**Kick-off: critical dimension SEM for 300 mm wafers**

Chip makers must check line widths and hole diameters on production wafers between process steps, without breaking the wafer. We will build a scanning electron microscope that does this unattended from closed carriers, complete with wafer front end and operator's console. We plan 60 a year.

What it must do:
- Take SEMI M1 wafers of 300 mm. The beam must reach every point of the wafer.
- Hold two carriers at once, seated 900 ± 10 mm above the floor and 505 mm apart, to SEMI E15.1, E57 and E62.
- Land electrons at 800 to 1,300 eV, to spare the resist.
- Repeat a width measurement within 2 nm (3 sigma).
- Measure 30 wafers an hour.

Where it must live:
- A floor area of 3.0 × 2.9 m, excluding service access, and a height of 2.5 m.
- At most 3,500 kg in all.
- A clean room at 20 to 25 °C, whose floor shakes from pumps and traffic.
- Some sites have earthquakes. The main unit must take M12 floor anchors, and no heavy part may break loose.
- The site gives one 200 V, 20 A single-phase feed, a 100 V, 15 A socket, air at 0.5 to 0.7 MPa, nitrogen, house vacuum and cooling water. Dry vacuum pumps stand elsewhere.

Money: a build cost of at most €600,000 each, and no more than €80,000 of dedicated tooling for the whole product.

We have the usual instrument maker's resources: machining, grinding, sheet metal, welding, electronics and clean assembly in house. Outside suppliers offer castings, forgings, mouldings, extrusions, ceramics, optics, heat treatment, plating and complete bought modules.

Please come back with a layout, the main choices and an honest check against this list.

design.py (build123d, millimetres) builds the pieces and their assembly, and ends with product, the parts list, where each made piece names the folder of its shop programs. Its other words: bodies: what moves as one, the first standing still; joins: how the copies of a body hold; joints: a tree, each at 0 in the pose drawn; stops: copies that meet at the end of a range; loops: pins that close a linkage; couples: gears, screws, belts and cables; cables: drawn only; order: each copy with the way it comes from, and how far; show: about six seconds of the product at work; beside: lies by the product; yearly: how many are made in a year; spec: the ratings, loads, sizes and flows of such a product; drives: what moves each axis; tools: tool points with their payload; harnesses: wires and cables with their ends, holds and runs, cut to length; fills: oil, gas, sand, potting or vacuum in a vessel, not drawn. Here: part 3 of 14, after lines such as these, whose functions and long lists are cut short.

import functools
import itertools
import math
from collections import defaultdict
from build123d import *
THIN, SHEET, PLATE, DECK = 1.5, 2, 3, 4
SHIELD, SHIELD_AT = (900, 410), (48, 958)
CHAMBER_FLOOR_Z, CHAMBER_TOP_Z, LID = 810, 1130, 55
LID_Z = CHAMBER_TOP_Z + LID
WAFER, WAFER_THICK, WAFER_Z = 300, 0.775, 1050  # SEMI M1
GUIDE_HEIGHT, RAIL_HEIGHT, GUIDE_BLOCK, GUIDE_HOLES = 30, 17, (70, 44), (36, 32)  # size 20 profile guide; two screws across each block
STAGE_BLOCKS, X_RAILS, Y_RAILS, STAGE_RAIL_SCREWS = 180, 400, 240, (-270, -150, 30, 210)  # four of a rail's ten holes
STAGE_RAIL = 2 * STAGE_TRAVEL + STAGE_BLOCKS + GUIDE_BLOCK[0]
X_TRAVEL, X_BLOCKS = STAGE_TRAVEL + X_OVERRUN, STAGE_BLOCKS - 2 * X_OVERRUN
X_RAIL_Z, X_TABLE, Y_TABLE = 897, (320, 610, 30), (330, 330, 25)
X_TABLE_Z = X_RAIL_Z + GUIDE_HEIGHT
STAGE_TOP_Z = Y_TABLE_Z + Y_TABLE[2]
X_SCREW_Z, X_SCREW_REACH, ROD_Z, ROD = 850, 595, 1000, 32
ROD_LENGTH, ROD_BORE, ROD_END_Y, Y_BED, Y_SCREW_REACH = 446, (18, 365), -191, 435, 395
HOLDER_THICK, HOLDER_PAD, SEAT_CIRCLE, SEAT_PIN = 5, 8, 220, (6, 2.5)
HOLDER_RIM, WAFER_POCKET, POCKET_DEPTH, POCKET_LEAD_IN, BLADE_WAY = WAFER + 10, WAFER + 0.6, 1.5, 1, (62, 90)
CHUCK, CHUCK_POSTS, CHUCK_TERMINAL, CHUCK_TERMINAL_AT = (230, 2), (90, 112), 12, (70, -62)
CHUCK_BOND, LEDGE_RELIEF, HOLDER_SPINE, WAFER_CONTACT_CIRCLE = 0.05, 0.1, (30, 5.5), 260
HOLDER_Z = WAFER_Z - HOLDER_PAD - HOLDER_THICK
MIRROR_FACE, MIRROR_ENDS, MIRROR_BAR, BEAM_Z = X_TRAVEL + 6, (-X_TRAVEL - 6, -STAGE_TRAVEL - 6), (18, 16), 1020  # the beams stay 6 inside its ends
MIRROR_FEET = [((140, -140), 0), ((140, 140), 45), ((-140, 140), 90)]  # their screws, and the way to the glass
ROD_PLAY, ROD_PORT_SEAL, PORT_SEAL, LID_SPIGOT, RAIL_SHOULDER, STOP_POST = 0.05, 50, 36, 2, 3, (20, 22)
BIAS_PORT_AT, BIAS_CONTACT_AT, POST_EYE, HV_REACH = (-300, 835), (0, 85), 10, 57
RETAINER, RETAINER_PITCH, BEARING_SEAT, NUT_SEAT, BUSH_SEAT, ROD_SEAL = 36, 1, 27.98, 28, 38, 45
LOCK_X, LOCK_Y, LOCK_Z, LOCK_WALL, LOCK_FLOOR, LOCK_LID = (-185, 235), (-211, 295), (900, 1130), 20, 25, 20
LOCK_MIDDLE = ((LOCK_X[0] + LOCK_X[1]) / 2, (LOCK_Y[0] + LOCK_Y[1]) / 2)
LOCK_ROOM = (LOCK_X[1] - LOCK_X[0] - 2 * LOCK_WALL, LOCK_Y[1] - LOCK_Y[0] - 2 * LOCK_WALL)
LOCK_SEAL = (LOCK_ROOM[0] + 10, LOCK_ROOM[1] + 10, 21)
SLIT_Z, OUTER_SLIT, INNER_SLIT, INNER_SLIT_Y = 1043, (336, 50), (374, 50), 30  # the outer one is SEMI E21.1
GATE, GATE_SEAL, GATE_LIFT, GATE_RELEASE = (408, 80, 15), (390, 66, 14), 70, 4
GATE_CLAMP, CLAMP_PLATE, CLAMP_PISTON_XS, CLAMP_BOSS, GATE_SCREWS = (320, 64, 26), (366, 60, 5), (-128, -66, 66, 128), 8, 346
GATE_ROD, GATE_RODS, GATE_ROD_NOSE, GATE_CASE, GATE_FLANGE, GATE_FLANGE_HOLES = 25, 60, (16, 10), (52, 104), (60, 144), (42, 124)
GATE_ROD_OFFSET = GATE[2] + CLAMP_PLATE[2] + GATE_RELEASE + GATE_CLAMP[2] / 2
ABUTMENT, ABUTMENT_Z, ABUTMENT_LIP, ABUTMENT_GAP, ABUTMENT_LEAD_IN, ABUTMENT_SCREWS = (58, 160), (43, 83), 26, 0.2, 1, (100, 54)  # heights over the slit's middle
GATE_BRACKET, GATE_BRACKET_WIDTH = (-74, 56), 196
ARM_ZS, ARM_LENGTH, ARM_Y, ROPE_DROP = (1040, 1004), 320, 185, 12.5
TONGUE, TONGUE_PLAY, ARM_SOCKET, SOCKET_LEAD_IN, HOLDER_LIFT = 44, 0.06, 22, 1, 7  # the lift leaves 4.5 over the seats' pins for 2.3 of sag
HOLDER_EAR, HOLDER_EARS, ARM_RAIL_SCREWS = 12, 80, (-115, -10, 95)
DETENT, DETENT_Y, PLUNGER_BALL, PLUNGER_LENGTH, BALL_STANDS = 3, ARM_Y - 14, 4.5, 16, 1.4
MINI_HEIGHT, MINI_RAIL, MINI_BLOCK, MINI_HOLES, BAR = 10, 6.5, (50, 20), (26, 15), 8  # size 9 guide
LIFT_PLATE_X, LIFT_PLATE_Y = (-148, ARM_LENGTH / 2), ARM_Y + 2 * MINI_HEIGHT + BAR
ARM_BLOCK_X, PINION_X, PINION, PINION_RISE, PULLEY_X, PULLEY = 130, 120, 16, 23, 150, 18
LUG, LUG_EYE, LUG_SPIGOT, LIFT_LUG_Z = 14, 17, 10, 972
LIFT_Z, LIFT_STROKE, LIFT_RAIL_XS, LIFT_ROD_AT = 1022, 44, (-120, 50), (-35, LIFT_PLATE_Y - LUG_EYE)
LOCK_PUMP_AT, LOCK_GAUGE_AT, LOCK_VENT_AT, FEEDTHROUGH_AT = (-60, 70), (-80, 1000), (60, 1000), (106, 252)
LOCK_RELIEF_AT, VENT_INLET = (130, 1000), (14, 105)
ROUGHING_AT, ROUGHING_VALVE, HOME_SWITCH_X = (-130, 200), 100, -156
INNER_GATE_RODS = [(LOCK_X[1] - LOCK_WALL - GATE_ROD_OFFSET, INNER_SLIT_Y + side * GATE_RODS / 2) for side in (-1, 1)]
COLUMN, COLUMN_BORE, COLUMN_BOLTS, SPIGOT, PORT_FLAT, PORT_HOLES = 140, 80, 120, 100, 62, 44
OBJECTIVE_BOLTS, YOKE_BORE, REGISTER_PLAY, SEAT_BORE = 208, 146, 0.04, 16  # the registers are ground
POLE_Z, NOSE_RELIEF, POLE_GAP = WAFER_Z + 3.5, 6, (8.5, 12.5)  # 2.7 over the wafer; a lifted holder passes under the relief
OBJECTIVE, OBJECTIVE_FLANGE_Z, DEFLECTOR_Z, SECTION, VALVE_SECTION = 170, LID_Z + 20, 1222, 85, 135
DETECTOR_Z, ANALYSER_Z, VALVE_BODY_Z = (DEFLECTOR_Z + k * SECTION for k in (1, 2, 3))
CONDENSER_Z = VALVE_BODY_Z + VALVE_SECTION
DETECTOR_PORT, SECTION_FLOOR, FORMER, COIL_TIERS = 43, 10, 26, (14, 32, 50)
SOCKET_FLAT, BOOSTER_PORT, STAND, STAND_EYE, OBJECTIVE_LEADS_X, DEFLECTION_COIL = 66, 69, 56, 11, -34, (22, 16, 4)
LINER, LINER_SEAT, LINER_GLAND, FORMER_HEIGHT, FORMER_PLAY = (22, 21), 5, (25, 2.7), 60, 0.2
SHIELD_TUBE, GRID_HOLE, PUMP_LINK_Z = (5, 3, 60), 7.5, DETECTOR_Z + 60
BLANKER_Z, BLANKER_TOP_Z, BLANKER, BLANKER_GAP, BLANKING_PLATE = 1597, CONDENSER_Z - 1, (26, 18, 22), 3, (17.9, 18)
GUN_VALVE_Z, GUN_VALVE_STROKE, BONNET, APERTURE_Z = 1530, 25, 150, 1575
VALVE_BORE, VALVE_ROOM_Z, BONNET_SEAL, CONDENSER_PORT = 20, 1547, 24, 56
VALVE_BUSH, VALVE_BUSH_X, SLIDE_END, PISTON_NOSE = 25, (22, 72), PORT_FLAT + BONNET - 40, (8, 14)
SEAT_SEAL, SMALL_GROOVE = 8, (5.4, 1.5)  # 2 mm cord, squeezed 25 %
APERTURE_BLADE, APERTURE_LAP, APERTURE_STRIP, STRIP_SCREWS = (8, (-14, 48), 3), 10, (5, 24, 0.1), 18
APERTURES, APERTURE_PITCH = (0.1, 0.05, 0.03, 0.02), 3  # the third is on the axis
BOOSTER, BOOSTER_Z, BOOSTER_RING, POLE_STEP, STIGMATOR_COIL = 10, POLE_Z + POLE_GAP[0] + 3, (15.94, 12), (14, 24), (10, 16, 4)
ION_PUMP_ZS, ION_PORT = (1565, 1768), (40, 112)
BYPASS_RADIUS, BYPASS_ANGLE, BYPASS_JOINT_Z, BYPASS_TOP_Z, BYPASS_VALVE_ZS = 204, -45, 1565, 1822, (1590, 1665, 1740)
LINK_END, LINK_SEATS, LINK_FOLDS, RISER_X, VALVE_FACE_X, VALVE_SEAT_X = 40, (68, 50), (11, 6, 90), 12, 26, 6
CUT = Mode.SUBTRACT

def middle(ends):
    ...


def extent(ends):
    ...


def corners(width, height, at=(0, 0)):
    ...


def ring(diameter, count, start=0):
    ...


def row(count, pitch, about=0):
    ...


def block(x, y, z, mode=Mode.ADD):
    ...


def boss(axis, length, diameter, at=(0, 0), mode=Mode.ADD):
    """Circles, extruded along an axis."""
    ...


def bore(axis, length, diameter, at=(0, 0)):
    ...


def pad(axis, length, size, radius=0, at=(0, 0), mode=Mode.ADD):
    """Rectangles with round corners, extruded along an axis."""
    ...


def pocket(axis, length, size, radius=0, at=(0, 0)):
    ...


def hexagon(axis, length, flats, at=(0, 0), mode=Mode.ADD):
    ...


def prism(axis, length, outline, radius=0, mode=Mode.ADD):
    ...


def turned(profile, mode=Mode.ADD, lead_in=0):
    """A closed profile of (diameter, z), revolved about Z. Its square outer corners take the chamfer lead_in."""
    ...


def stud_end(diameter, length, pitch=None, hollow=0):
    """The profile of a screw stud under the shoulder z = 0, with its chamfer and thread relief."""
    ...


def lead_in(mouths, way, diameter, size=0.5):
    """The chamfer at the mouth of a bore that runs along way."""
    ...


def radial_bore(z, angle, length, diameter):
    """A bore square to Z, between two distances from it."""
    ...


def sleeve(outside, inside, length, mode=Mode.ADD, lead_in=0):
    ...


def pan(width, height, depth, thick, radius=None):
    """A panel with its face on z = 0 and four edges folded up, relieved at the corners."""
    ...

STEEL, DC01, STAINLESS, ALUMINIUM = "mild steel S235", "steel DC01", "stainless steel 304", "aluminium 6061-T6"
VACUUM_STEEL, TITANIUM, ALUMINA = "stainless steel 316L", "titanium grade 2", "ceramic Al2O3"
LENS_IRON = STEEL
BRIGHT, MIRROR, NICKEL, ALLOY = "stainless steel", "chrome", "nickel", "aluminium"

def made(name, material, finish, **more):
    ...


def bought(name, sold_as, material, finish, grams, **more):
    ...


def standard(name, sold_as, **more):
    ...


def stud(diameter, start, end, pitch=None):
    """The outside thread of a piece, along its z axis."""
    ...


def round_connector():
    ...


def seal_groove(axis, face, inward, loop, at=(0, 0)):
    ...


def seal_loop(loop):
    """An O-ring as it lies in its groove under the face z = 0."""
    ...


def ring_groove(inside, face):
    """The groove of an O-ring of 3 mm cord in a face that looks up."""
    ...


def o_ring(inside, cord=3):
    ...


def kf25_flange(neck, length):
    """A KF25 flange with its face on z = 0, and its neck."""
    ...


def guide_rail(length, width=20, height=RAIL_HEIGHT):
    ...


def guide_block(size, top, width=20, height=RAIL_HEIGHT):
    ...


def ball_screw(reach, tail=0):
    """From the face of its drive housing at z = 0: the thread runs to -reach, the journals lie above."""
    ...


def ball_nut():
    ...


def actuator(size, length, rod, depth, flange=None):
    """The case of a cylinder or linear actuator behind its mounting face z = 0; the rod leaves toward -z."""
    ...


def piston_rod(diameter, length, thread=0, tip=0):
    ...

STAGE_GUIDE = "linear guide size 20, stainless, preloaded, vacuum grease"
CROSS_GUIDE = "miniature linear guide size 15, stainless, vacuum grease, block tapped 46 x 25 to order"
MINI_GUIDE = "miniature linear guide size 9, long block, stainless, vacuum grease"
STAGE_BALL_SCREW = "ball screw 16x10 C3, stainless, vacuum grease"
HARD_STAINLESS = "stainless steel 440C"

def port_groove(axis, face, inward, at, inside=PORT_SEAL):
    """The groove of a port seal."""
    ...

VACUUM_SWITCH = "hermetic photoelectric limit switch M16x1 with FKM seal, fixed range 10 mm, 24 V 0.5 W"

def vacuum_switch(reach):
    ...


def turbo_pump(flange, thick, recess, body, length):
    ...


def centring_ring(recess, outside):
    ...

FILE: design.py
@bought("Lock pump", "turbomolecular pump 70 l/s, ISO-F 63, with inlet valve, KF25 outlet, 100 W", ALUMINIUM, BRIGHT, 4200)
def make_lock_pump():
    return turbo_pump(130, 12, 70, 86, 180)


@bought("Chamber pump ring", "ISO 160 centring ring with FKM O-ring", ALUMINIUM, ALLOY, 90)
def make_chamber_pump_ring():
    return centring_ring(153, 172)


@bought("Lock pump ring", "ISO 63 centring ring with FKM O-ring", ALUMINIUM, ALLOY, 35)
def make_lock_pump_ring():
    return centring_ring(70, 88)


@bought("Small centring ring", "KF25 centring ring with FKM O-ring", STAINLESS, BRIGHT, 10)
def make_small_centring_ring():
    return centring_ring(26.3, 38)


@bought("Wall clamp", "KF25 bulkhead clamp, half", ALUMINIUM, ALLOY, 20)
def make_wall_clamp():
    with BuildPart() as clamp:
        turned([(41, 0.5), (60, 0.5), (60, 12), (30, 12), (30, 6.9 + 5 * math.tan(math.radians(15))), (40, 6.9), (41, 6.9)])
        block(62, (-31, 0.2), (0, 12), CUT)
    return clamp.part


@bought("Vacuum gauge", "Pirani and cold cathode gauge with a differential piezo atmosphere switch, KF25, 24 V 2 W", STAINLESS, BRIGHT, 700)
def make_vacuum_gauge():
    with BuildPart() as gauge:
        kf25_flange(28, 42)
        boss("Z", (42, 120), 56)
    return gauge.part


@bought("Vent valve", "nitrogen vent valve with diffuser, 100 l/min orifice and a pressure regulator preset to 20 kPa, M16x1 with FKM seal, 24 V 3 W, normally shut", STAINLESS, BRIGHT, 460,
        threads=stud(16, 0, -LOCK_WALL, 1))
def make_vent_valve():
    with BuildPart() as valve:
        turned([(0, 34), (6, 34), (6, -LOCK_WALL), (16, -LOCK_WALL), (16, 0), (24, 0), (24, 16), (40, 16), (40, 90), (0, 90)])
        hexagon("Z", (0, 10), 27)
        pad("Z", (90, 120), (2 * VENT_INLET[0], 2 * VENT_INLET[0]), 4)  # the regulator, with its sealed spring cap
        boss("Z", (120, 135), 22)
        bore("Y", (-VENT_INLET[0], 0), 4, (0, VENT_INLET[1]))  # inlet
        bore("Z", (0, VENT_INLET[1] + 2), 3)
    return valve.part


@bought("Relief valve", "vacuum-tight relief valve M16x1 with FKM seal, opens at 1 kPa, passes 150 l/min at 5 kPa", STAINLESS, BRIGHT, 90, threads=stud(16, 0, -LOCK_WALL, 1))
def make_relief_valve():
    with BuildPart() as valve:
        turned([(12, -LOCK_WALL), (16, -LOCK_WALL), (16, 0), (24, 0), (24, 34), (0, 34), (0, 0), (12, 0)])
        hexagon("Z", (0, 10), 27)
        bore("X", 24, 8, (0, 22))  # outlets
    return valve.part


@bought("Interferometer", "fibre-fed plane mirror interferometer head with vacuum window", STAINLESS, BRIGHT, 450)
def make_interferometer():
    with BuildPart() as head:
        turned([(0, -38), (29.8, -38), (29.8, 0), (76, 0), (76, 8), (46, 8), (46, 22), (0, 22)])
    return head.part


@made("Side shield", "nickel alloy mu-metal", "#b9b2a0 stainless steel")
def make_side_shield():
    with BuildPart() as shield:
        pan(*SHIELD, 20, THIN)
    return shield.part


# ---------------------------------------------------------------- stage
@made("Rail bearer", ALUMINIUM, ALLOY)
def make_rail_bearer():
    seat = X_RAIL_Z - CHAMBER_FLOOR_Z
    with BuildPart() as bearer:
        block(STAGE_RAIL + 40, 50, (0, seat))
        block(STAGE_RAIL + 40, (10, 25), (seat, seat + RAIL_SHOULDER))  # the rail's reference edge
        bore("Y", 50, 36, [(x, 35) for x in row(5, 120)])
    return bearer.part


@bought("Stage rail", STAGE_GUIDE, HARD_STAINLESS, BRIGHT, 1300)
def make_stage_rail():
    return guide_rail(STAGE_RAIL)


@bought("Stage block", STAGE_GUIDE, HARD_STAINLESS, BRIGHT, 300)
def make_stage_block():
    return guide_block(GUIDE_BLOCK, GUIDE_HEIGHT)


@bought("End stop", "buffer stop: hardened stainless pin M8 with a bonded FKM sleeve 20 x 5, takes 5 J", HARD_STAINLESS, "black rubber", 36, threads=stud(8, 0, -11))
def make_end_stop():
    diameter, height = STOP_POST
    with BuildPart() as stop:
        turned([(0, -11), (8, -11), (8, 0), (diameter, 0), (diameter, height), (0, height)], lead_in=0.5)
        hexagon("Z", (height - 5, height), 5, mode=CUT)
    return stop.part


@made("Cable post", "PEEK", "#b9a888 plastic", threads=stud(6, 0, -9))
def make_cable_post():
    with BuildPart() as post:  # holds a moving lead off the metal
        turned([*stud_end(6, 9), (12, 0), (12, POST_EYE + 5), (0, POST_EYE + 5)], lead_in=0.5)
        bore("X", 12, 2, (0, POST_EYE))
    return post.part


@bought("Bias contact", "gold-plated spring contact in an alumina bush M8x1, 5 kV, 1 N", ALUMINA, "white ceramic", 12, threads=stud(8, 0, -10, 1))
def make_bias_contact():
    top, tail = HOLDER_Z - STAGE_TOP_Z, -Y_TABLE[2] - 4
    with BuildPart() as contact:
        turned([(0, tail - 7), (2, tail - 7), (2, tail), (6, tail), (6, -10), (8, -10), (8, top - 7), (2.5, top - 7), (2.5, top - 0.6), (1.3, top), (0, top)])
        hexagon("Z", (0, 4), 12)
    return contact.part


@made("X table", ALUMINIUM, NICKEL)
def make_x_table():
    with BuildPart() as table:
        pad("Z", (0, X_TABLE[2]), X_TABLE[:2], 8)
        pocket("Z", (0, X_TABLE[2]), (110, 180), 16, [(0, y) for y in row(2, 320)])
        block((Y_RAILS / 2 + 10, Y_RAILS / 2 + 22), X_TABLE[1], (X_TABLE[2], X_TABLE[2] + RAIL_SHOULDER))  # the master rail's reference edge
    return table.part


@made("Nut bracket", ALUMINIUM, ALLOY)
def make_nut_bracket():
    with BuildPart() as bracket:
        block(30, 70, (-24, X_TABLE_Z - X_SCREW_Z))
        bore("X", 30, NUT_SEAT)
        lead_in((-15, 0, 0), "+X", NUT_SEAT)
    return bracket.part


@made("Tail block", ALUMINIUM, ALLOY)
def make_tail_block():
    with BuildPart() as tail:
        block((0, 20), 70, (CHAMBER_FLOOR_Z - X_SCREW_Z, 20))
        bore("X", (0, 8), BEARING_SEAT)
        lead_in((0, 0, 0), "+X", BEARING_SEAT)
        bore("X", (0, 20), 23)
    return tail.part


@bought("X screw", STAGE_BALL_SCREW, HARD_STAINLESS, BRIGHT, 950, threads=stud(12, 26, 36, 1))
def make_x_screw():
    return ball_screw(X_SCREW_REACH, 12)


@bought("Stage nut", STAGE_BALL_SCREW, HARD_STAINLESS, BRIGHT, 200)
def make_stage_nut():
    return ball_nut()


@made("Y table", ALUMINIUM, NICKEL)
def make_y_table():
    with BuildPart() as table:
        pad("Z", (0, Y_TABLE[2]), Y_TABLE[:2], 3)
        bore("Z", (0, Y_TABLE[2]), 140)
        bore("Z", (Y_TABLE[2] - 5, Y_TABLE[2]), 14, ring(SEAT_CIRCLE, 3, 90))
        bore("Z", (0, Y_TABLE[2]), 7, [BIAS_CONTACT_AT, CHUCK_TERMINAL_AT])
    return table.part


@made("Holder seat", ALUMINA, "white ceramic")
def make_holder_seat():
    top, (pin, high) = HOLDER_Z - STAGE_TOP_Z, SEAT_PIN
    with BuildPart() as seat:  # insulates the wafer bias; its cone catches a holder that is 1.8 off
        turned([(0, -5), (13.9, -5), (13.9, top), (pin, top), (pin, top + 0.7), (2.4, top + high), (0, top + high)])
    return seat.part


@bought("Bar mirror", "glass-ceramic L mirror 340x336x16, lambda/10, on three bonded Invar flexure feet", "glass", MIRROR, 490)
def make_bar_mirror():
    (end_x, end_y), face, back = MIRROR_ENDS, MIRROR_FACE, MIRROR_FACE - MIRROR_BAR[0]
    with BuildPart() as bar:  # the screws clamp only the feet, whose necks take up the table's growth
        prism("Z", (3, MIRROR_BAR[1]), [(face, end_y), (face, face), (end_x, face), (end_x, back), (back, back), (back, end_y)])
        with BuildSketch():
            for at, turn in MIRROR_FEET:
                with Locations(Location(at, turn)):
                    Circle(5)
                    Rectangle(20, 2, align=(Align.MIN, Align.CENTER))
                    with Locations((23, 0)):
                        Circle(6)
        extrude(amount=3)
    return bar.part


@bought("Cross guide rail", CROSS_GUIDE, HARD_STAINLESS, BRIGHT, 400)
def make_cross_guide_rail():
    return guide_rail(2 * X_TRAVEL + 60, 15, 10)


@bought("Cross guide block", CROSS_GUIDE, HARD_STAINLESS, BRIGHT, 90)
def make_cross_guide_block():
    return guide_block((60, 32), 16, 15, 10)


@made("Rod yoke", TITANIUM, BRIGHT)
def make_rod_yoke():
    with BuildPart() as yoke:
        pad("Z", (-10, 0), (60, 34), 3)
    return yoke.part


@made("Push rod", VACUUM_STEEL, MIRROR)
def make_push_rod():
    end, shank, (hollow, deep) = ROD_LENGTH, ROD - ROD_PLAY, ROD_BORE
    with BuildPart() as rod:
        turned([(0, 0), (shank - 2, 0), (shank, 3), (shank, end - 47), (shank - 1, end - 47), (shank - 1, end - 45), (48, end - 45), (48, end),
                (NUT_SEAT, end), (NUT_SEAT, end - 32), (hollow, end - 32), (hollow, end - deep), (0, end - deep)], lead_in=0.5)
    return rod.part


@made("Y drive bed", ALUMINIUM, ALLOY)
def make_y_drive_bed():
    with BuildPart() as bed:
        block(104, (-50, 36), (0, Y_BED))
        block(150, (-50, 36), (0, 20))
        pocket("Y", (-36, 36), (80, Y_BED - 50), 12, (0, Y_BED / 2 + 5))
        turned([(0, 0), (ROD_SEAL + 1, 0), (ROD_SEAL, 0.5), (ROD_SEAL, 8), (BUSH_SEAT, 8), (BUSH_SEAT, 30), (0, 30)], CUT)
        bore("Z", (Y_BED - 20, Y_BED), 50)
    return bed.part


@made("Rod bush", "bronze CuSn12", "bronze")
def make_rod_bush():
    with BuildPart() as bush:
        sleeve(BUSH_SEAT + 0.04, ROD, (0, 22), lead_in=0.5)
    return bush.part


@bought("Rod seal", "double-lip vacuum rod seal 32x45x8, FKM", "rubber FKM", "black rubber", 10)
def make_rod_seal():
    seat, lip, heel = ROD_SEAL + 0.3, ROD - 1.4, ROD + 3
    with BuildPart() as seal:  # drawn free: its lips press on the rod, with grease between them
        turned([(heel, 0), (ROD_SEAL - 1, 0), (seat, 1), (seat, 7), (ROD_SEAL - 1, 8), (heel, 8), (lip, 6.5), (lip, 5.5), (heel, 4), (lip, 2.5), (lip, 1.5)])
    return seal.part


@bought("Y screw", STAGE_BALL_SCREW, HARD_STAINLESS, BRIGHT, 640, threads=stud(12, 26, 36, 1))
def make_y_screw():
    return ball_screw(Y_SCREW_REACH)


@made("Wafer holder", ALUMINIUM, NICKEL)
def make_wafer_holder():
    seat, rim, ledge = HOLDER_THICK + HOLDER_PAD, HOLDER_RIM, WAFER - 8
    top = seat + POCKET_DEPTH
    with BuildPart() as holder:  # a triangular web inside a guard ring, which keeps the retarding field even at the wafer's edge
        with BuildSketch() as plate:
            Circle(rim / 2)
            with Locations((0, ARM_Y - 31)):
                RectangleRounded(TONGUE, 60, 4)
            with Locations(*[(x, ARM_Y - ARM_SOCKET - 15) for x in row(2, HOLDER_EARS)]):  # two ears lie on the arm's face and keep the holder square
                RectangleRounded(HOLDER_EAR, 30, 2)
            fillet(plate.vertices().filter_by(lambda corner: abs(math.hypot(corner.X, corner.Y) - rim / 2) < 0.01 and corner.Y > 1), 4.5)
        extrude(amount=HOLDER_THICK)
        sleeve(rim, ledge, (HOLDER_THICK, top))
        with BuildSketch() as windows:
            Circle(ledge / 2)
            RegularPolygon(WAFER / 2 + 32, 3, rotation=90, mode=CUT)
            fillet(windows.vertices().filter_by(lambda corner: abs(corner.Y) > 1), 9)
        extrude(amount=HOLDER_THICK, mode=CUT)
        bore("Z", (seat - LEDGE_RELIEF, top), WAFER_POCKET)  # pocket for a SEMI M1 wafer, which lies on the chuck alone
        lead_in((0, 0, top), "-Z", WAFER_POCKET, POCKET_LEAD_IN)
        block((-rim, 0), BLADE_WAY[1], (HOLDER_THICK, top), CUT)  # way for the robot's blade
        boss("Z", (HOLDER_THICK, seat - CHUCK[1] - CHUCK_BOND), 16, corners(*CHUCK_POSTS))
        with BuildSketch(Plane.XY.offset(HOLDER_THICK)) as spine:  # leads the tongue's moment into the web
            Circle(rim / 2 - 2)
            Circle(ledge / 2, mode=CUT)
            with Locations((0, BLADE_WAY[1] / 2)):
                Rectangle(HOLDER_SPINE[0], (WAFER - BLADE_WAY[1]) / 2, align=(Align.CENTER, Align.MIN))
                Rectangle(2 * HOLDER_SPINE[0], rim, align=(Align.CENTER, Align.MIN), mode=Mode.INTERSECT)
            fillet(spine.vertices().filter_by(lambda corner: abs(abs(corner.X) - HOLDER_SPINE[0] / 2) < 0.01), 8.5)
        extrude(amount=HOLDER_SPINE[1])
        bore("Z", (0, HOLDER_THICK), CHUCK_TERMINAL + 2, CHUCK_TERMINAL_AT)
        bore("Z", (0, HOLDER_THICK), 70)
        bore("Z", (0, seat), SEAT_PIN[0] + 0.1, ring(SEAT_CIRCLE, 3, 90))
        bore("Z", (0, HOLDER_THICK), DETENT, (0, DETENT_Y))
    return holder.part


@bought("Wafer chuck", "electrostatic chuck plate 230x2, alumina, one electrode 0.5 under its face, 3 kV", ALUMINA, "white ceramic", 205)
def make_wafer_chuck():
    diameter, thick = CHUCK
    reach, width = BLADE_WAY
    with BuildPart() as chuck:  # the stage earths its electrode, so a wafer bias of 1.5 kV draws the wafer flat with 90 N; off the stage it lets go
        boss("Z", (-thick, 0), diameter)
        pocket("Z", (-thick, 0), (diameter, width), 10, (reach - diameter / 2, 0))
        boss("Z", (HOLDER_Z - WAFER_Z, -thick), CHUCK_TERMINAL, CHUCK_TERMINAL_AT)
    return chuck.part


@bought("Wafer contact", "spring contact pin M3 with a tungsten point, non-magnetic, 0.25 N at half of its 1 mm stroke", "phosphor bronze", "gold", 0.8, threads=stud(3, 0, -4.5))
def make_wafer_contact():
    with BuildPart() as contact:  # pierces the oxide on the wafer's back; two lift 0.5 N against its weight of 1.25 N
        turned([(0, -4.5), (3, -4.5), (3, HOLDER_PAD - 3), (1, HOLDER_PAD - 3), (1, HOLDER_PAD - 1), (0.1, HOLDER_PAD), (0, HOLDER_PAD)])
        hexagon("Z", (0, 2.5), 5)
    return contact.part


@bought("Earth contact", "gold-plated spring contact M8x1, stainless, 1 N", STAINLESS, BRIGHT, 14, threads=stud(8, 0, -10, 1))
def make_earth_contact():
    top = HOLDER_Z - STAGE_TOP_Z
    with BuildPart() as contact:
        turned([(0, -10), (8, -10), (8, top - 7), (2.5, top - 7), (2.5, top - 0.6), (1.3, top), (0, top)])
        hexagon("Z", (0, 4), 12)
    return contact.part


@bought("Wafer", "silicon wafer 300 mm", "crystal silicon", "#59617a chrome", 128, prop=True)
def make_wafer():
    with BuildPart() as wafer:
        boss("Z", (0, WAFER_THICK), WAFER)
        prism("Z", (0, WAFER_THICK), [(0, 1 - WAFER / 2), (-2, -1 - WAFER / 2), (2, -1 - WAFER / 2)], mode=CUT)
    return wafer.part


# ---------------------------------------------------------------- load lock and exchanger
GATE_CYLINDER = ("double-acting guided twin-rod air cylinder 2 x 40 x 70, spring-set end lock, sequence valves, "
                 "hardened hollow bellows-sealed rods with O-ring noses, two reed switches")
CLAMP_CYLINDER = "double-acting bellows-sealed short-stroke air cylinder 4 x 50 x 5 with pressure plate and spring-set wedge lock, holds 5 kN without air"
LIFT_ACTUATOR = "bellows-sealed stepper linear actuator 24 V 12 W, 44 mm, self-locking"
STEPPER = "vacuum stepper motor 28 mm, 24 V 5 W, 0.1 N m"
ARM_RACK = "rack and pinion set m0.5, 32 teeth, stainless, dry film"


@made("Lock body", ALUMINIUM, ALLOY)
def make_lock_body():
    height, slit_z = extent(LOCK_Z), SLIT_Z - LOCK_Z[0]
    gauge_port = (LOCK_GAUGE_AT[0], LOCK_GAUGE_AT[1] - LOCK_Z[0])
    with BuildPart() as lock:
        block(LOCK_X, LOCK_Y, (0, height))
        block((LOCK_X[1] - LOCK_WALL, LOCK_X[1]), (LOCK_Y[0] - 30, LOCK_Y[1] + 30), (0, height))
        pocket("Z", (LOCK_FLOOR, height), LOCK_ROOM, 16, LOCK_MIDDLE)
        seal_groove("Z", height, -1, LOCK_SEAL, LOCK_MIDDLE)
        pocket("X", (LOCK_X[0], 0), OUTER_SLIT, 3, (0, slit_z))
        pocket("X", (0, LOCK_X[1]), INNER_SLIT, 6, (INNER_SLIT_Y, slit_z))
        seal_groove("X", LOCK_X[1], -1, GATE_SEAL, (INNER_SLIT_Y, slit_z))
        bore("Z", (0, LOCK_FLOOR), 70, LOCK_PUMP_AT)  # ISO-F 63
        bore("Z", (0, LOCK_FLOOR), GATE_ROD + 2, INNER_GATE_RODS)
        bore("Z", (0, LOCK_FLOOR), 18, LIFT_ROD_AT)
        bore("Z", (0, LOCK_FLOOR), 24, ROUGHING_AT)
        port_groove("Z", 0, 1, [*INNER_GATE_RODS, LIFT_ROD_AT, ROUGHING_AT])
        bore("Y", (LOCK_Y[1] - 2 * LOCK_WALL, LOCK_Y[1]), 13, (HOME_SWITCH_X, slit_z))
        bore("Y", (LOCK_Y[0], LOCK_Y[0] + LOCK_WALL), 13, (0, slit_z))
        bore("Y", (LOCK_Y[0], 0), 24, gauge_port)
        bore("Y", (LOCK_Y[0], LOCK_Y[0] + 2.5), 26.2, gauge_port)  # KF25 port
    return lock.part


@made("Lock lid", ALUMINIUM, ALLOY)
def make_lock_lid():
    with BuildPart() as lid:
        pad("Z", (0, LOCK_LID), (extent(LOCK_X) - 1, extent(LOCK_Y)), 4)
        pad("Z", (-LID_SPIGOT, 0), (LOCK_ROOM[0] - 0.4, LOCK_ROOM[1] - 0.4), 16)
    return lid.part


@bought("Lock seal", "O-ring 532x4, FKM", "rubber FKM", "black rubber", 39)
def make_lock_seal():
    return seal_loop(LOCK_SEAL)


@bought("Gate seal", "O-ring 278x4, FKM", "rubber FKM", "black rubber", 20)
def make_gate_seal():
    return seal_loop(GATE_SEAL)


@made("Gate", ALUMINIUM, ALLOY)
def make_gate():
    with BuildPart() as gate:
        pad("Z", (0, GATE[2]), GATE[:2], 20)
        seal_groove("Z", 0, 1, GATE_SEAL)
    return gate.part

@bought("Clamp cylinder", CLAMP_CYLINDER, ALUMINIUM, ALLOY, 1250)
def make_clamp_cylinder():
    width, height, thick = GATE_CLAMP
    nose, deep = GATE_ROD_NOSE
    with BuildPart() as case:
        pad("Z", (0, thick), (width, height), 5)
        bore("Z", (0, 10 + GATE_RELEASE), 25.1, [(x, 0) for x in CLAMP_PISTON_XS])
        bore("Y", (height / 2 - deep, height / 2), nose, [(x, thick / 2) for x in row(2, GATE_RODS)])
    return case.part


@bought("Clamp piston", CLAMP_CYLINDER, STAINLESS, BRIGHT, 1080)
def make_clamp_piston():
    with BuildPart() as pistons:
        pad("Z", (-GATE_RELEASE - CLAMP_PLATE[2], -GATE_RELEASE), CLAMP_PLATE[:2], 5)
        boss("Z", (-GATE_RELEASE, 10), 25, [(x, 0) for x in CLAMP_PISTON_XS])
        boss("Z", (-GATE_RELEASE, CLAMP_BOSS - CLAMP_PLATE[2] - GATE_RELEASE), 12, [(x, 0) for x in row(2, GATE_SCREWS)])
    return pistons.part


@bought("Gate cylinder", GATE_CYLINDER, ALUMINIUM, ALLOY, 1400)
def make_gate_cylinder():
    with BuildPart() as case:
        pad("Z", (0, 125), GATE_CASE, 5)
        pad("Z", (0, 10), GATE_FLANGE, 5)
        bore("Z", (0, 40 + GATE_LIFT), GATE_ROD + 0.1, [(0, y) for y in row(2, GATE_RODS)])
        block(10.1, GATE_RODS, (30, 40 + GATE_LIFT), CUT)
    return case.part


@bought("Gate rod", GATE_CYLINDER, HARD_STAINLESS, MIRROR, 1150)
def make_gate_rod():
    shoulder, rods = LOCK_Z[0] + GATE_CLAMP[1] / 2 - SLIT_Z, [(0, y) for y in row(2, GATE_RODS)]
    nose, long = GATE_ROD_NOSE
    with BuildPart() as pair:
        boss("Z", (shoulder, 40), GATE_ROD, rods)
        boss("Z", (shoulder - long, shoulder), nose - 0.04, rods)
        block(10, GATE_RODS, (30, 40))
    return pair.part


@made("Gate abutment", ALUMINIUM, NICKEL)
def make_gate_abutment():
    (depth, width), (low, high) = ABUTMENT, ABUTMENT_Z
    face = -GATE_ROD_OFFSET - GATE_CLAMP[2] / 2 - ABUTMENT_GAP
    with BuildPart() as abutment:  # on the wall over the slit; the raised clamp cylinder stands behind its lip, which takes 2,850 of the 3,300 N
        prism("Y", width, [(0, low), (0, high), (-depth, high), (-depth, ABUTMENT_LIP), (face, ABUTMENT_LIP), (face, low)])
        chamfer(abutment.faces().sort_by(Axis.Z)[0].edges(), ABUTMENT_LEAD_IN)
    return abutment.part


@made("Gate bracket", ALUMINIUM, ALLOY)
def make_gate_bracket():
    with BuildPart() as bracket:  # reaches under the lock's floor
        block(GATE_BRACKET, GATE_BRACKET_WIDTH, 2 * LOCK_FLOOR)
        block((0, GATE_BRACKET[1]), GATE_BRACKET_WIDTH, (0, LOCK_FLOOR), CUT)
        pocket("Z", (-LOCK_FLOOR, 0), (GATE_FLANGE[0] + 4, GATE_FLANGE[1] + 4), 9, (-GATE_ROD_OFFSET, 0))
        bore("Z", (0, LOCK_FLOOR), GATE_ROD + 2, [(-GATE_ROD_OFFSET, y) for y in row(2, GATE_RODS)])
    return bracket.part


@bought("Roughing valve", "in-line solenoid vacuum valve DN25 with soft start, base flange and KF25 outlet, 24 V 8 W, normally shut", ALUMINIUM, ALLOY, 900)
def make_roughing_valve():
    with BuildPart() as valve:
        pad("Z", (0, 8), (72, 72), 5)
        pad("Z", (8, 76), (48, 48), 4)
        boss("X", (-70, 0), 44, (0, 46))
        boss("Z", (76, ROUGHING_VALVE), 25)
        boss("Z", (ROUGHING_VALVE - 3, ROUGHING_VALVE), 40)
        bore("Z", (0, 20), 24)
    return valve.part


@bought("Holder switch", VACUUM_SWITCH + ", 52 long", STAINLESS, BRIGHT, 75, threads=stud(16, 0, -14, 1))
def make_holder_switch():
    return vacuum_switch(-LOCK_Y[0] - HOLDER_RIM / 2 - 4)


@made("Back plate", ALUMINIUM, ALLOY)
def make_back_plate():
    with BuildPart() as plate:
        prism("X", (LIFT_PLATE_X[0], 80), [(0, 0), (40, 0), (40, 10), (14, 10), (14, 185), (0, 185)])
    return plate.part


@made("Lift plate", ALUMINIUM, ALLOY)
def make_lift_plate():
    with BuildPart() as plate:
        pad("Y", (0, BAR), (extent(LIFT_PLATE_X), 120), 4, (middle(LIFT_PLATE_X), 0))
        bore("Y", (0, BAR), LUG_SPIGOT, (LIFT_ROD_AT[0], LIFT_LUG_Z - LIFT_Z))
        bore("Y", (0, BAR), 12, [(PINION_X, z) for z in row(2, ARM_ZS[0] - ARM_ZS[1] + 2 * PINION_RISE)])
    return plate.part


@bought("Lift actuator", LIFT_ACTUATOR, STAINLESS, BRIGHT, 900)
def make_lift_actuator():
    return actuator((42, 42), 140, 12, 75, (50, 80))


@bought("Lift rod", LIFT_ACTUATOR, STAINLESS, MIRROR, 110, threads=stud(6, -65, -74))
def make_lift_rod():
    return piston_rod(12, (LOCK_Z[0] + LUG / 2 - LIFT_LUG_Z, 75), 6, 9)


@bought("Lift rail", MINI_GUIDE, HARD_STAINLESS, BRIGHT, 45)
def make_lift_rail():
    return guide_rail(110, 9, MINI_RAIL)


@bought("Arm rail", MINI_GUIDE, HARD_STAINLESS, BRIGHT, 120)
def make_arm_rail():
    return guide_rail(ARM_LENGTH, 9, MINI_RAIL)


@bought("Mini block", MINI_GUIDE, HARD_STAINLESS, BRIGHT, 30)
def make_mini_block():
    return guide_block(MINI_BLOCK, MINI_HEIGHT, 9, MINI_RAIL)


@made("Slide bar", STAINLESS, BRIGHT)
def make_slide_bar():
    with BuildPart() as bar:
        block(ARM_LENGTH, BAR, 20)
    return bar.part


@made("Exchange arm", ALUMINIUM, "#6f6d66 aluminium")
def make_exchange_arm():
    slot_z, tail = HOLDER_Z + HOLDER_THICK / 2 - ARM_ZS[0], (-ARM_LENGTH / 2, 30 - ARM_BLOCK_X)
    gap, face = HOLDER_THICK + TONGUE_PLAY, HOLDER_EARS + HOLDER_EAR
    with BuildPart() as arm:
        block((tail[0], face / 2), (-10, 0), 20)
        pad("Y", (-10, 0), (extent(tail), 34), 2, (middle(tail), 0))
        fillet(arm.edges().filter_by(Axis.Y).filter_by(lambda edge: abs(edge.center().X - tail[1]) < 0.01 and abs(edge.center().Z) < 11), 4.5)
        block((tail[1] - 8, face / 2), (-ARM_SOCKET, 0), 20)  # full depth up to its guide block, against the holder's twist
        pocket("Y", (-ARM_SOCKET, 0), (TONGUE + gap + TONGUE_PLAY, gap), 2.52, (0, slot_z + TONGUE_PLAY / 2))  # socket for the holder's tongue
        chamfer(arm.faces().sort_by(Axis.Y)[0].inner_wires()[0].edges(), SOCKET_LEAD_IN)
    return arm.part


@made("Rope anchor", STAINLESS, BRIGHT, threads=stud(3, 0, -6))
def make_rope_anchor():
    with BuildPart() as anchor:  # both ropes pass its eye and are swaged behind it
        turned([*stud_end(3, 6), (4.5, 0), (4.5, 7.5), (0, 7.5)], lead_in=0.3)
        bore("X", 4.5, 1.5, (0, MINI_HEIGHT + BAR / 2 - PULLEY / 2))
    return anchor.part


@bought("Ball plunger", "spring ball plunger M8x16, ball 4.5, stainless, 8 N", STAINLESS, BRIGHT, 4, threads=stud(8, PLUNGER_LENGTH, 0))
def make_ball_plunger():
    with BuildPart() as plunger:
        boss("Z", (0, PLUNGER_LENGTH), 8)
        with Locations((0, 0, PLUNGER_BALL / 2 - BALL_STANDS)):
            Sphere(PLUNGER_BALL / 2)
        block(8, 1.2, (PLUNGER_LENGTH - 2.5, PLUNGER_LENGTH), CUT)
    return plunger.part


@bought("Arm rack", ARM_RACK, STAINLESS, BRIGHT, 95)
def make_arm_rack():
    with BuildPart() as rack:
        block(ARM_LENGTH, BAR, (0, 5))
    return rack.part


@bought("Arm pinion", ARM_RACK, STAINLESS, BRIGHT, 14)
def make_arm_pinion():
    with BuildPart() as pinion:
        turned([(4.97, -4), (PINION - 0.2, -4), (PINION - 0.2, 4), (11, 4), (11, 11), (4.97, 11)])
    return pinion.part


@bought("Stepper case", STEPPER, STAINLESS, BRIGHT, 170)
def make_stepper_case():
    with BuildPart() as case:
        pad("Z", (0, 44), (28, 28), 1.5)
        bore("Z", (0, 30), 5.05)
    return case.part


@bought("Stepper shaft", STEPPER, STAINLESS, BRIGHT, 9)
def make_stepper_shaft():
    return piston_rod(5, (-26, 29.9))


@bought("Feedthrough", "hermetic feedthrough M16x1 with FKM seal and M12 socket, 8 pins", STAINLESS, BRIGHT, 55, threads=stud(16, 0, -LOCK_FLOOR, 1))
def make_feedthrough():
    with BuildPart() as feedthrough:
        boss("Z", (-LOCK_FLOOR, 14), 16)
        boss("Z", (-LOCK_FLOOR - 3, 0), 12)
        hexagon("Z", (0, 6), 24)
    return feedthrough.part


@bought("Rope pulley", "wire rope pulley 18 mm with ball bearing on a stud M3", STAINLESS, BRIGHT, 6, threads=stud(3, 0, -5))
def make_rope_pulley():
    with BuildPart() as pulley:
        turned([(0, -5), (3, -5), (3, 0), (6, 0), (6, 0.5), (PULLEY + 1, 0.5), (PULLEY - 1, 2.5), (PULLEY + 1, 4.5), (6, 4.5), (6, 5), (0, 5)])
        hexagon("Z", (3, 5), 2.5, mode=CUT)
    return pulley.part


# ---------------------------------------------------------------- electron column
@standard("Objective seal", "ORING 180x3 FKM", material="rubber FKM")
def make_objective_seal():
    return o_ring(180)


@standard("Column seal", "ORING 85x3 FKM", material="rubber FKM")
def make_column_seal():
    return o_ring(85)


def column_register(top):
    """The register that takes the next section's spigot."""
    bore("Z", (top - 3, top), SPIGOT)
    lead_in((0, 0, top), "-Z", SPIGOT)


def column_seat(top):
    """A register with its seal groove."""
    column_register(top)
    ring_groove(85, top - 3)


def liner_seat(face, inward):
    """The socket for an end of the liner, behind the gland of its O-ring."""
    bore("Z", (face, face + inward * LINER_SEAT), LINER[0] + 0.1)
    bore("Z", (face, face + inward * LINER_GLAND[1]), LINER_GLAND[0])
    lead_in((0, 0, face), "+Z" if inward > 0 else "-Z", LINER_GLAND[0], 0.3)


def column_section(height):
    turned([(0, -3), (SPIGOT - REGISTER_PLAY, -3), (SPIGOT - REGISTER_PLAY, 0), (COLUMN - 2, 0), (COLUMN, 1), (COLUMN, height - 1), (COLUMN - 2, height), (0, height)], lead_in=0.5)


def side_port(axis, z, diameter, floor):
    """A flat with a sealed bore, on the + side of an axis."""
    pocket(axis, (PORT_FLAT, COLUMN), (COLUMN, 62), 0, (0, z))
    bore(axis, (floor, PORT_FLAT), diameter, (0, z))
    port_groove(axis, PORT_FLAT, -1, (0, z))


def socket_port(axis, z, diameter, flat=SOCKET_FLAT, height=30):
    """A flat with a bore for a socket or feedthrough, on the - side of an axis."""
    pocket(axis, (-COLUMN, -flat), (COLUMN, height), 0, (0, z))
    bore(axis, (-flat, -30), diameter, (0, z))


def link_port(z, seat, floor=LINK_END):
    """The spot face and bores where a bypass link comes in."""
    for length, diameter in (((seat, COLUMN), 24), ((floor, seat), 10.1), ((0, seat), 8)):
        radial_bore(z, BYPASS_ANGLE, length, diameter)


@made("Objective yoke", LENS_IRON, NICKEL)
def make_objective_yoke():
    seat, top, body = LID_Z - POLE_Z, OBJECTIVE_FLANGE_Z - POLE_Z, OBJECTIVE - 0.05
    with BuildPart() as yoke:
        turned([(0, 0), (20, 0), (28, NOSE_RELIEF), (47, NOSE_RELIEF), (body, 64.5), (body, seat), (230, seat), (230, top), (YOKE_BORE, top), (YOKE_BORE, top - 12),
                (YOKE_BORE - 3, top - 12), (YOKE_BORE - 3, 69), (32, POLE_GAP[0] + 8), (32, POLE_GAP[0]), (0, POLE_GAP[0])],
               lead_in=0.5)
        bore("Z", (0, POLE_GAP[0]), 10)
        lead_in((0, 0, 0), "+Z", 10)
    return yoke.part


@made("Objective pole", LENS_IRON, NICKEL)
def make_objective_pole():
    tip, seat, top = POLE_GAP[1], OBJECTIVE_FLANGE_Z - POLE_Z, DEFLECTOR_Z - POLE_Z
    with BuildPart() as pole:
        turned([(16, POLE_STEP[1]), POLE_STEP, (POLE_STEP[0], tip), (21, tip), (21.98, tip + 1.5), (21.98, tip + 10), (28, tip + 10), (56, 56.5), (56, seat - 10),
                (YOKE_BORE - REGISTER_PLAY, seat - 10), (YOKE_BORE - REGISTER_PLAY, seat), (180, seat), (180, top), (16, top)],
               lead_in=0.5)
        column_register(top)
        liner_seat(top - 3, -1)
        bore("Z", (seat - 10, top), 7, (OBJECTIVE_LEADS_X, 0))  # coil leads
    return pole.part


@made("Pole spacer", "phosphor bronze", "bronze")
def make_pole_spacer():
    with BuildPart() as spacer:  # centres the two poles and keeps the coil's room out of the vacuum
        sleeve(32.04, 22, (0, 14), lead_in=0.5)
        bore("Z", (8, 10.7), 25)  # seals on the inner pole
        sleeve(BONNET_SEAL + SMALL_GROOVE[0], BONNET_SEAL, (0, SMALL_GROOVE[1]), CUT)  # and on the yoke
    return spacer.part


@standard("Pole seal", "ORING 22x2 FKM", material="rubber FKM")
def make_pole_seal():
    return o_ring(22, 2)


@made("Objective coil", "copper winding", "copper")
def make_objective_coil():
    with BuildPart() as coil:
        sleeve(130, 56.2, (-60, 0))
    return coil.part


@made("Booster tube", TITANIUM, MIRROR)
def make_booster_tube():
    with BuildPart() as tube:
        sleeve(BOOSTER, 8, (0, DETECTOR_Z + SECTION_FLOOR - BOOSTER_Z))
        bore("X", BOOSTER, 2, (0, 90))  # pumps the room between its rings
    return tube.part


@made("Booster insulator", ALUMINA, "white ceramic")
def make_booster_insulator():
    (body, length), hole, nose = BOOSTER_RING, BOOSTER + 0.06, BOOSTER + 3
    with BuildPart() as insulator:  # centres the booster tube; a nose at each end makes the way over its surface 8 long, all in vacuum
        turned([(hole, -5), (nose, -5), (nose, 0), (body, 0), (body, length), (nose, length), (nose, length + 5), (hole, length + 5)])
    return insulator.part


@made("Liner tube", TITANIUM, MIRROR)
def make_liner_tube():
    with BuildPart() as liner:  # the vacuum wall inside the scan coils, thin against eddy currents
        sleeve(*LINER, (0, FORMER_HEIGHT + 2 * LINER_SEAT))
    return liner.part


@bought("Coil feedthrough", "panel feedthrough M12x0.5, 17 pins, with its cable plug", STAINLESS, BRIGHT, 30, threads=stud(12, 0, -6, 0.5))
def make_coil_feedthrough():
    return round_connector()


@made("Coil former", "PEEK", "#b9a888 plastic")
def make_coil_former():
    square, top = middle(COIL_TIERS[1:]), FORMER_HEIGHT
    with BuildPart() as former:  # square for the scan coils, eight-sided for the stigmators; it stands in air, and its ends close the liner's glands
        boss("Z", (0, 5), 55)
        pad("Z", (5, square), (FORMER, FORMER), 1)
        with BuildSketch(Plane.XY.offset(square)):
            RegularPolygon(FORMER / 2, 8, major_radius=False, rotation=22.5)
        extrude(amount=top - square)
        bore("Z", (0, top), LINER[0] + 0.5)
    return former.part


@made("Deflection coil", "copper winding", "copper")
def make_deflection_coil():
    width, height, thick = DEFLECTION_COIL
    with BuildPart() as coil:
        pad("Z", (0, thick), (width, height), 6)
        pocket("Z", (0, thick), (width - 9, height - 9), 1.5)
    return coil.part


@made("Stigmator coil", "copper winding", "copper")
def make_stigmator_coil():
    width, height, thick = STIGMATOR_COIL
    with BuildPart() as coil:
        pad("Z", (0, thick), (width, height), 4.5)
        pocket("Z", (0, thick), (width - 6, height - 6), 1.5)
    return coil.part


@made("Deflector housing", LENS_IRON, NICKEL)
def make_deflector_housing():
    ceiling = FORMER_HEIGHT + FORMER_PLAY - 3
    with BuildPart() as housing:
        column_section(SECTION)
        bore("Z", (-3, ceiling), COLUMN_BORE)
        bore("Z", (ceiling, SECTION), 16)
        liner_seat(ceiling, 1)
        column_seat(SECTION)
        socket_port("Y", DETECTOR_PORT, 11.5)
        socket_port("X", BOOSTER_PORT, 11, PORT_FLAT, 24)
        bore("X", (-PORT_FLAT, 0), 11, (0, BOOSTER_PORT))
    return housing.part


def detector_section(lead_bore, floor_bore):
    """Its iron wall, 30 thick and spigoted to its neighbours, shields the beam from stray fields."""
    with BuildPart() as housing:
        column_section(SECTION)
        bore("Z", (SECTION_FLOOR, SECTION), COLUMN_BORE)
        bore("Z", (-3, SECTION_FLOOR), floor_bore)
        column_seat(SECTION)
        side_port("X", DETECTOR_PORT, 30, 0)
        socket_port("X", SECTION_FLOOR + STAND_EYE, lead_bore)
    return housing.part


@made("Detector housing", LENS_IRON, NICKEL)
def make_detector_housing():
    with BuildPart() as housing:
        add(detector_section(15, POLE_STEP[0]))
        bore("Z", (-3, 4.2), 16.5)  # its shoulder keeps the booster down
        link_port(PUMP_LINK_Z - DETECTOR_Z, LINK_SEATS[0], 0)
    return housing.part


@made("Analyser housing", LENS_IRON, NICKEL)
def make_analyser_housing():
    return detector_section(11, 16)


@made("Electrode stand", "ceramic machinable", "#55585c ceramic")
def make_electrode_stand():
    with BuildPart() as stand:  # open toward the detector; metallised and earthed by its screws wherever electrons reach it
        boss("Z", (0, 5), 58)
        pad("Z", (5, STAND), (FORMER, FORMER), 1)
        bore("Z", (0, STAND), 18)
        bore("X", FORMER, 4, (0, STAND_EYE))  # electrode leads
        bore("X", (0, FORMER), 14, (0, DETECTOR_PORT - SECTION_FLOOR))
    return stand.part


@made("Filter electrode", TITANIUM, MIRROR)
def make_filter_electrode():
    with BuildPart() as electrode:  # one of the crossed-field deflector's pair
        sleeve(17.9, 14, (0, 20))
        block((-10, 3), 20, (0, 20), CUT)
    return electrode.part


@made("Conversion plate", "copper OFHC", "gold")
def make_conversion_plate():
    with BuildPart() as plate:
        turned([(3, -3), (17.9, -3), (17.9, 0), (40, 0), (40, 2), (3, 2)], lead_in=0.3)
    return plate.part


@made("Shield electrode", TITANIUM, MIRROR)
def make_shield_electrode():
    outside, inside, length = SHIELD_TUBE
    with BuildPart() as electrode:  # runs through the grid and 14 beyond, and keeps the analyser's field off the beam
        turned([(inside, -length), (outside, -length), (outside, -3), (17.9, -3), (17.9, 0), (26, 0), (26, 2), (inside, 2)], lead_in=0.3)
    return electrode.part


@made("Analyser grid", TITANIUM, MIRROR)
def make_analyser_grid():
    with BuildPart() as grid:
        sleeve(17.96, GRID_HOLE, (0, 2))
        bore("Z", (0, 2), 3.3, ring(12.7, 8, 22.5))
    return grid.part


@bought("Electron detector", "scintillator detector with light guide, photomultiplier and preamplifier, 10 kV, 15 V 3 W", ALUMINIUM, "#161616 paint", 1900)
def make_electron_detector():
    with BuildPart() as detector:
        pad("Z", (0, 8), (58, 58), 5)
        turned([(0, -42), (20, -42), (20, 8), (44, 8), (44, 150), (94, 150), (100, 154), (100, 236), (94, 240), (40, 240), (40, 252), (0, 252)])
    return detector.part


@made("Valve body", LENS_IRON, NICKEL)
def make_valve_body():
    pump, slide, room = (z - VALVE_BODY_Z for z in (ION_PUMP_ZS[0], GUN_VALVE_Z, VALVE_ROOM_Z))
    with BuildPart() as body:
        column_section(VALVE_SECTION)
        turned([(0, -3), (6, -3), (6, slide), (16, slide), (16, room), (50, room), (50, VALVE_SECTION), (0, VALVE_SECTION)], CUT)
        column_seat(VALVE_SECTION)
        side_port("X", slide, VALVE_BORE + 1, -12)
        bore("X", (VALVE_BUSH_X[0], PORT_FLAT), VALVE_BUSH, (0, slide))
        side_port("Y", APERTURE_Z - VALVE_BODY_Z, 14, 0)
        bore("Y", (-COLUMN, 0), 34, (0, pump))
        bore("Y", (-COLUMN, -ION_PORT[0]), 38.1, (0, pump))
        link_port(BYPASS_VALVE_ZS[0] - VALVE_BODY_Z, LINK_SEATS[0])
        for side in (-1, 1):  # the blanker's feedthroughs
            pocket("X", (side * SOCKET_FLAT, side * COLUMN), (COLUMN, 24), 0, (0, BLANKER_Z - VALVE_BODY_Z))
            bore("X", (0, side * SOCKET_FLAT), 11, (0, BLANKER_Z - VALVE_BODY_Z))
    return body.part


@made("Valve seat", VACUUM_STEEL, BRIGHT)
def make_valve_seat():
    axis, shank = GUN_VALVE_Z - VALVE_ROOM_Z, SEAT_BORE - 0.03
    with BuildPart() as seat:  # its face looks at the slide at 45 degrees; it is bedded on the slide and welded round its collar
        turned([(4, axis - 7), (shank, axis - 7), (shank, 0), (22, 0), (22, 2), (4, 2)])
        split(bisect_by=Plane((0, 0, axis), z_dir=(-1, 0, 1)))
    return seat.part


@standard("Seat seal", "ORING 8x2 FKM", material="rubber FKM")
def make_seat_seal():
    return o_ring(SEAT_SEAL, 2)


@made("Valve bush", "bronze CuSn12", "bronze")
def make_valve_bush():
    with BuildPart() as bush:  # the slide's only guide; its outer end centres the bonnet
        sleeve(VALVE_BUSH + 0.04, VALVE_BORE, (0, extent(VALVE_BUSH_X)), lead_in=0.5)
    return bush.part


@standard("Bonnet seal", "ORING 24x2 FKM", material="rubber FKM")
def make_bonnet_seal():
    return o_ring(BONNET_SEAL, 2)  # under the pole spacers too


@made("Valve bonnet", VACUUM_STEEL, "#7e8283 stainless steel")
def make_valve_bonnet():
    with BuildPart() as bonnet:
        pad("Z", (0, 20), (58, 58))
        pad("Z", (20, BONNET), (50, 50))
        turned([(VALVE_BORE + 1, 0), (78, 0), (78, 8), (46, 8), (46, 34), (68, 34), (68, BONNET), (VALVE_BORE + 1, BONNET)], Mode.INTERSECT)
        bore("Z", (0, VALVE_BUSH_X[1] - PORT_FLAT + 0.5), VALVE_BUSH + 0.1)
        sleeve(BONNET_SEAL + SMALL_GROOVE[0], BONNET_SEAL, (BONNET - SMALL_GROOVE[1], BONNET), CUT)
    return bonnet.part


@made("Valve slide", VACUUM_STEEL, MIRROR)
def make_valve_slide():
    wedge, (socket, deep) = Plane((0, 0, 0), (1, 0, 0), (0, -1, 1)), PISTON_NOSE
    with BuildPart() as slide:  # a poppet with a slanted face: its O-ring is off the seat after 0.7 of the stroke, and crosses no edge
        boss("Z", (-8, SLIDE_END), VALVE_BORE - 0.06)
        chamfer(slide.edges().sort_by(Axis.Z)[-1], 0.5)
        split(bisect_by=wedge)
        with BuildSketch(wedge):
            Circle((SEAT_SEAL + SMALL_GROOVE[0]) / 2)
            Circle(SEAT_SEAL / 2, mode=CUT)
        extrude(amount=SMALL_GROOVE[1], mode=CUT)
        bore("Z", (SLIDE_END - deep - 2, SLIDE_END), socket)
    return slide.part


VALVE_CYLINDER = "non-rotating air cylinder 32 x 25 with bellows-sealed rod, spring to shut, two reed switches"


@bought("Valve cylinder", VALVE_CYLINDER, ALUMINIUM, "#7e8283 paint", 620)
def make_valve_cylinder():
    return actuator((50, 50), 122, 12, 40 + GUN_VALVE_STROKE)


@bought("Valve piston", VALVE_CYLINDER, STAINLESS, MIRROR, 80)
def make_valve_piston():
    nose, long = PISTON_NOSE
    with BuildPart() as rod:  # a cross screw in its flat keeps the slide upright
        add(piston_rod(12, (-40, 40), nose - 0.04, long))
        block(nose, (nose / 2 - 0.5, nose), (-40 - long, -40), CUT)
    return rod.part


@bought("Aperture drive", "bellows-sealed aperture manipulator with four click stops and centring screws", STAINLESS, BRIGHT, 520)
def make_aperture_drive():
    rod, (_, heel), _ = APERTURE_BLADE
    lap = (heel - PORT_FLAT - APERTURE_LAP, heel - PORT_FLAT)
    with BuildPart() as manipulator:
        pad("Z", (0, 8), (58, 58), 5)
        turned([(0, 8), (36, 8), (36, 56), (22, 56), (22, 66), (30, 66), (30, 90), (0, 90)])
        boss("Z", (lap[0], 0), rod)
        block(rod, (-rod, 0), lap, CUT)  # flat and shoulder hold the blade square to the beam
    return manipulator.part


STRIP_Y = -APERTURE_PITCH / 2
APERTURE_YS = row(len(APERTURES), APERTURE_PITCH, STRIP_Y)


@made("Aperture blade", TITANIUM, BRIGHT)
def make_aperture_blade():
    width, length, thick = APERTURE_BLADE
    with BuildPart() as blade:
        block(width, length, (0, thick))
        bore("Z", (0, thick), 2, [(0, y) for y in APERTURE_YS])
    return blade.part


@bought("Aperture strip", "molybdenum aperture foil 24x5x0.1, holes of 100, 50, 30 and 20 micron", "molybdenum", BRIGHT, 0.12)
def make_aperture_strip():
    with BuildPart() as strip:
        pad("Z", (0, APERTURE_STRIP[2]), APERTURE_STRIP[:2], 0, (0, STRIP_Y))
        for diameter, y in zip(APERTURES, APERTURE_YS):
            bore("Z", (0, APERTURE_STRIP[2]), diameter, (0, y))
    return strip.part


@made("Blanker sleeve", "ceramic machinable", "#55585c ceramic")
def make_blanker_sleeve():
    outside, inside, length = BLANKER
    with BuildPart() as holder:  # a resistive film between the plates drains stray electrons
        sleeve(outside, inside, (-length, 0))
        bore("X", outside, 4, (0, BLANKER_Z - BLANKER_TOP_Z))
    return holder.part


@made("Blanking plate", TITANIUM, MIRROR)
def make_blanking_plate():
    diameter, length = BLANKING_PLATE
    with BuildPart() as plate:  # 26 V across the pair turn the beam by 26 mrad, onto the shield electrode's flange
        boss("Z", (0, length), diameter)
        block((-diameter, BLANKER_GAP / 2), diameter, (0, length), CUT)
    return plate.part


@made("Condenser yoke", LENS_IRON, NICKEL)
def make_condenser_yoke():
    with BuildPart() as yoke:
        column_section(SECTION - 20)
        turned([(0, -3), (6, -3), (6, 51), (32, 51), (32, 55.5), (33, 56), (44, 56), (44, 12), (104, 12), (104, SECTION), (0, SECTION)], CUT)
        socket_port("X", CONDENSER_PORT, 11.5, height=20)
        bore("Z", (-3, BLANKER_TOP_Z - CONDENSER_Z), BLANKER[0] + 0.1)
    return yoke.part


@made("Condenser coil", "copper winding", "copper")
def make_condenser_coil():
    with BuildPart() as coil:
        sleeve(100, 44.2, (0, 46))
    return coil.part
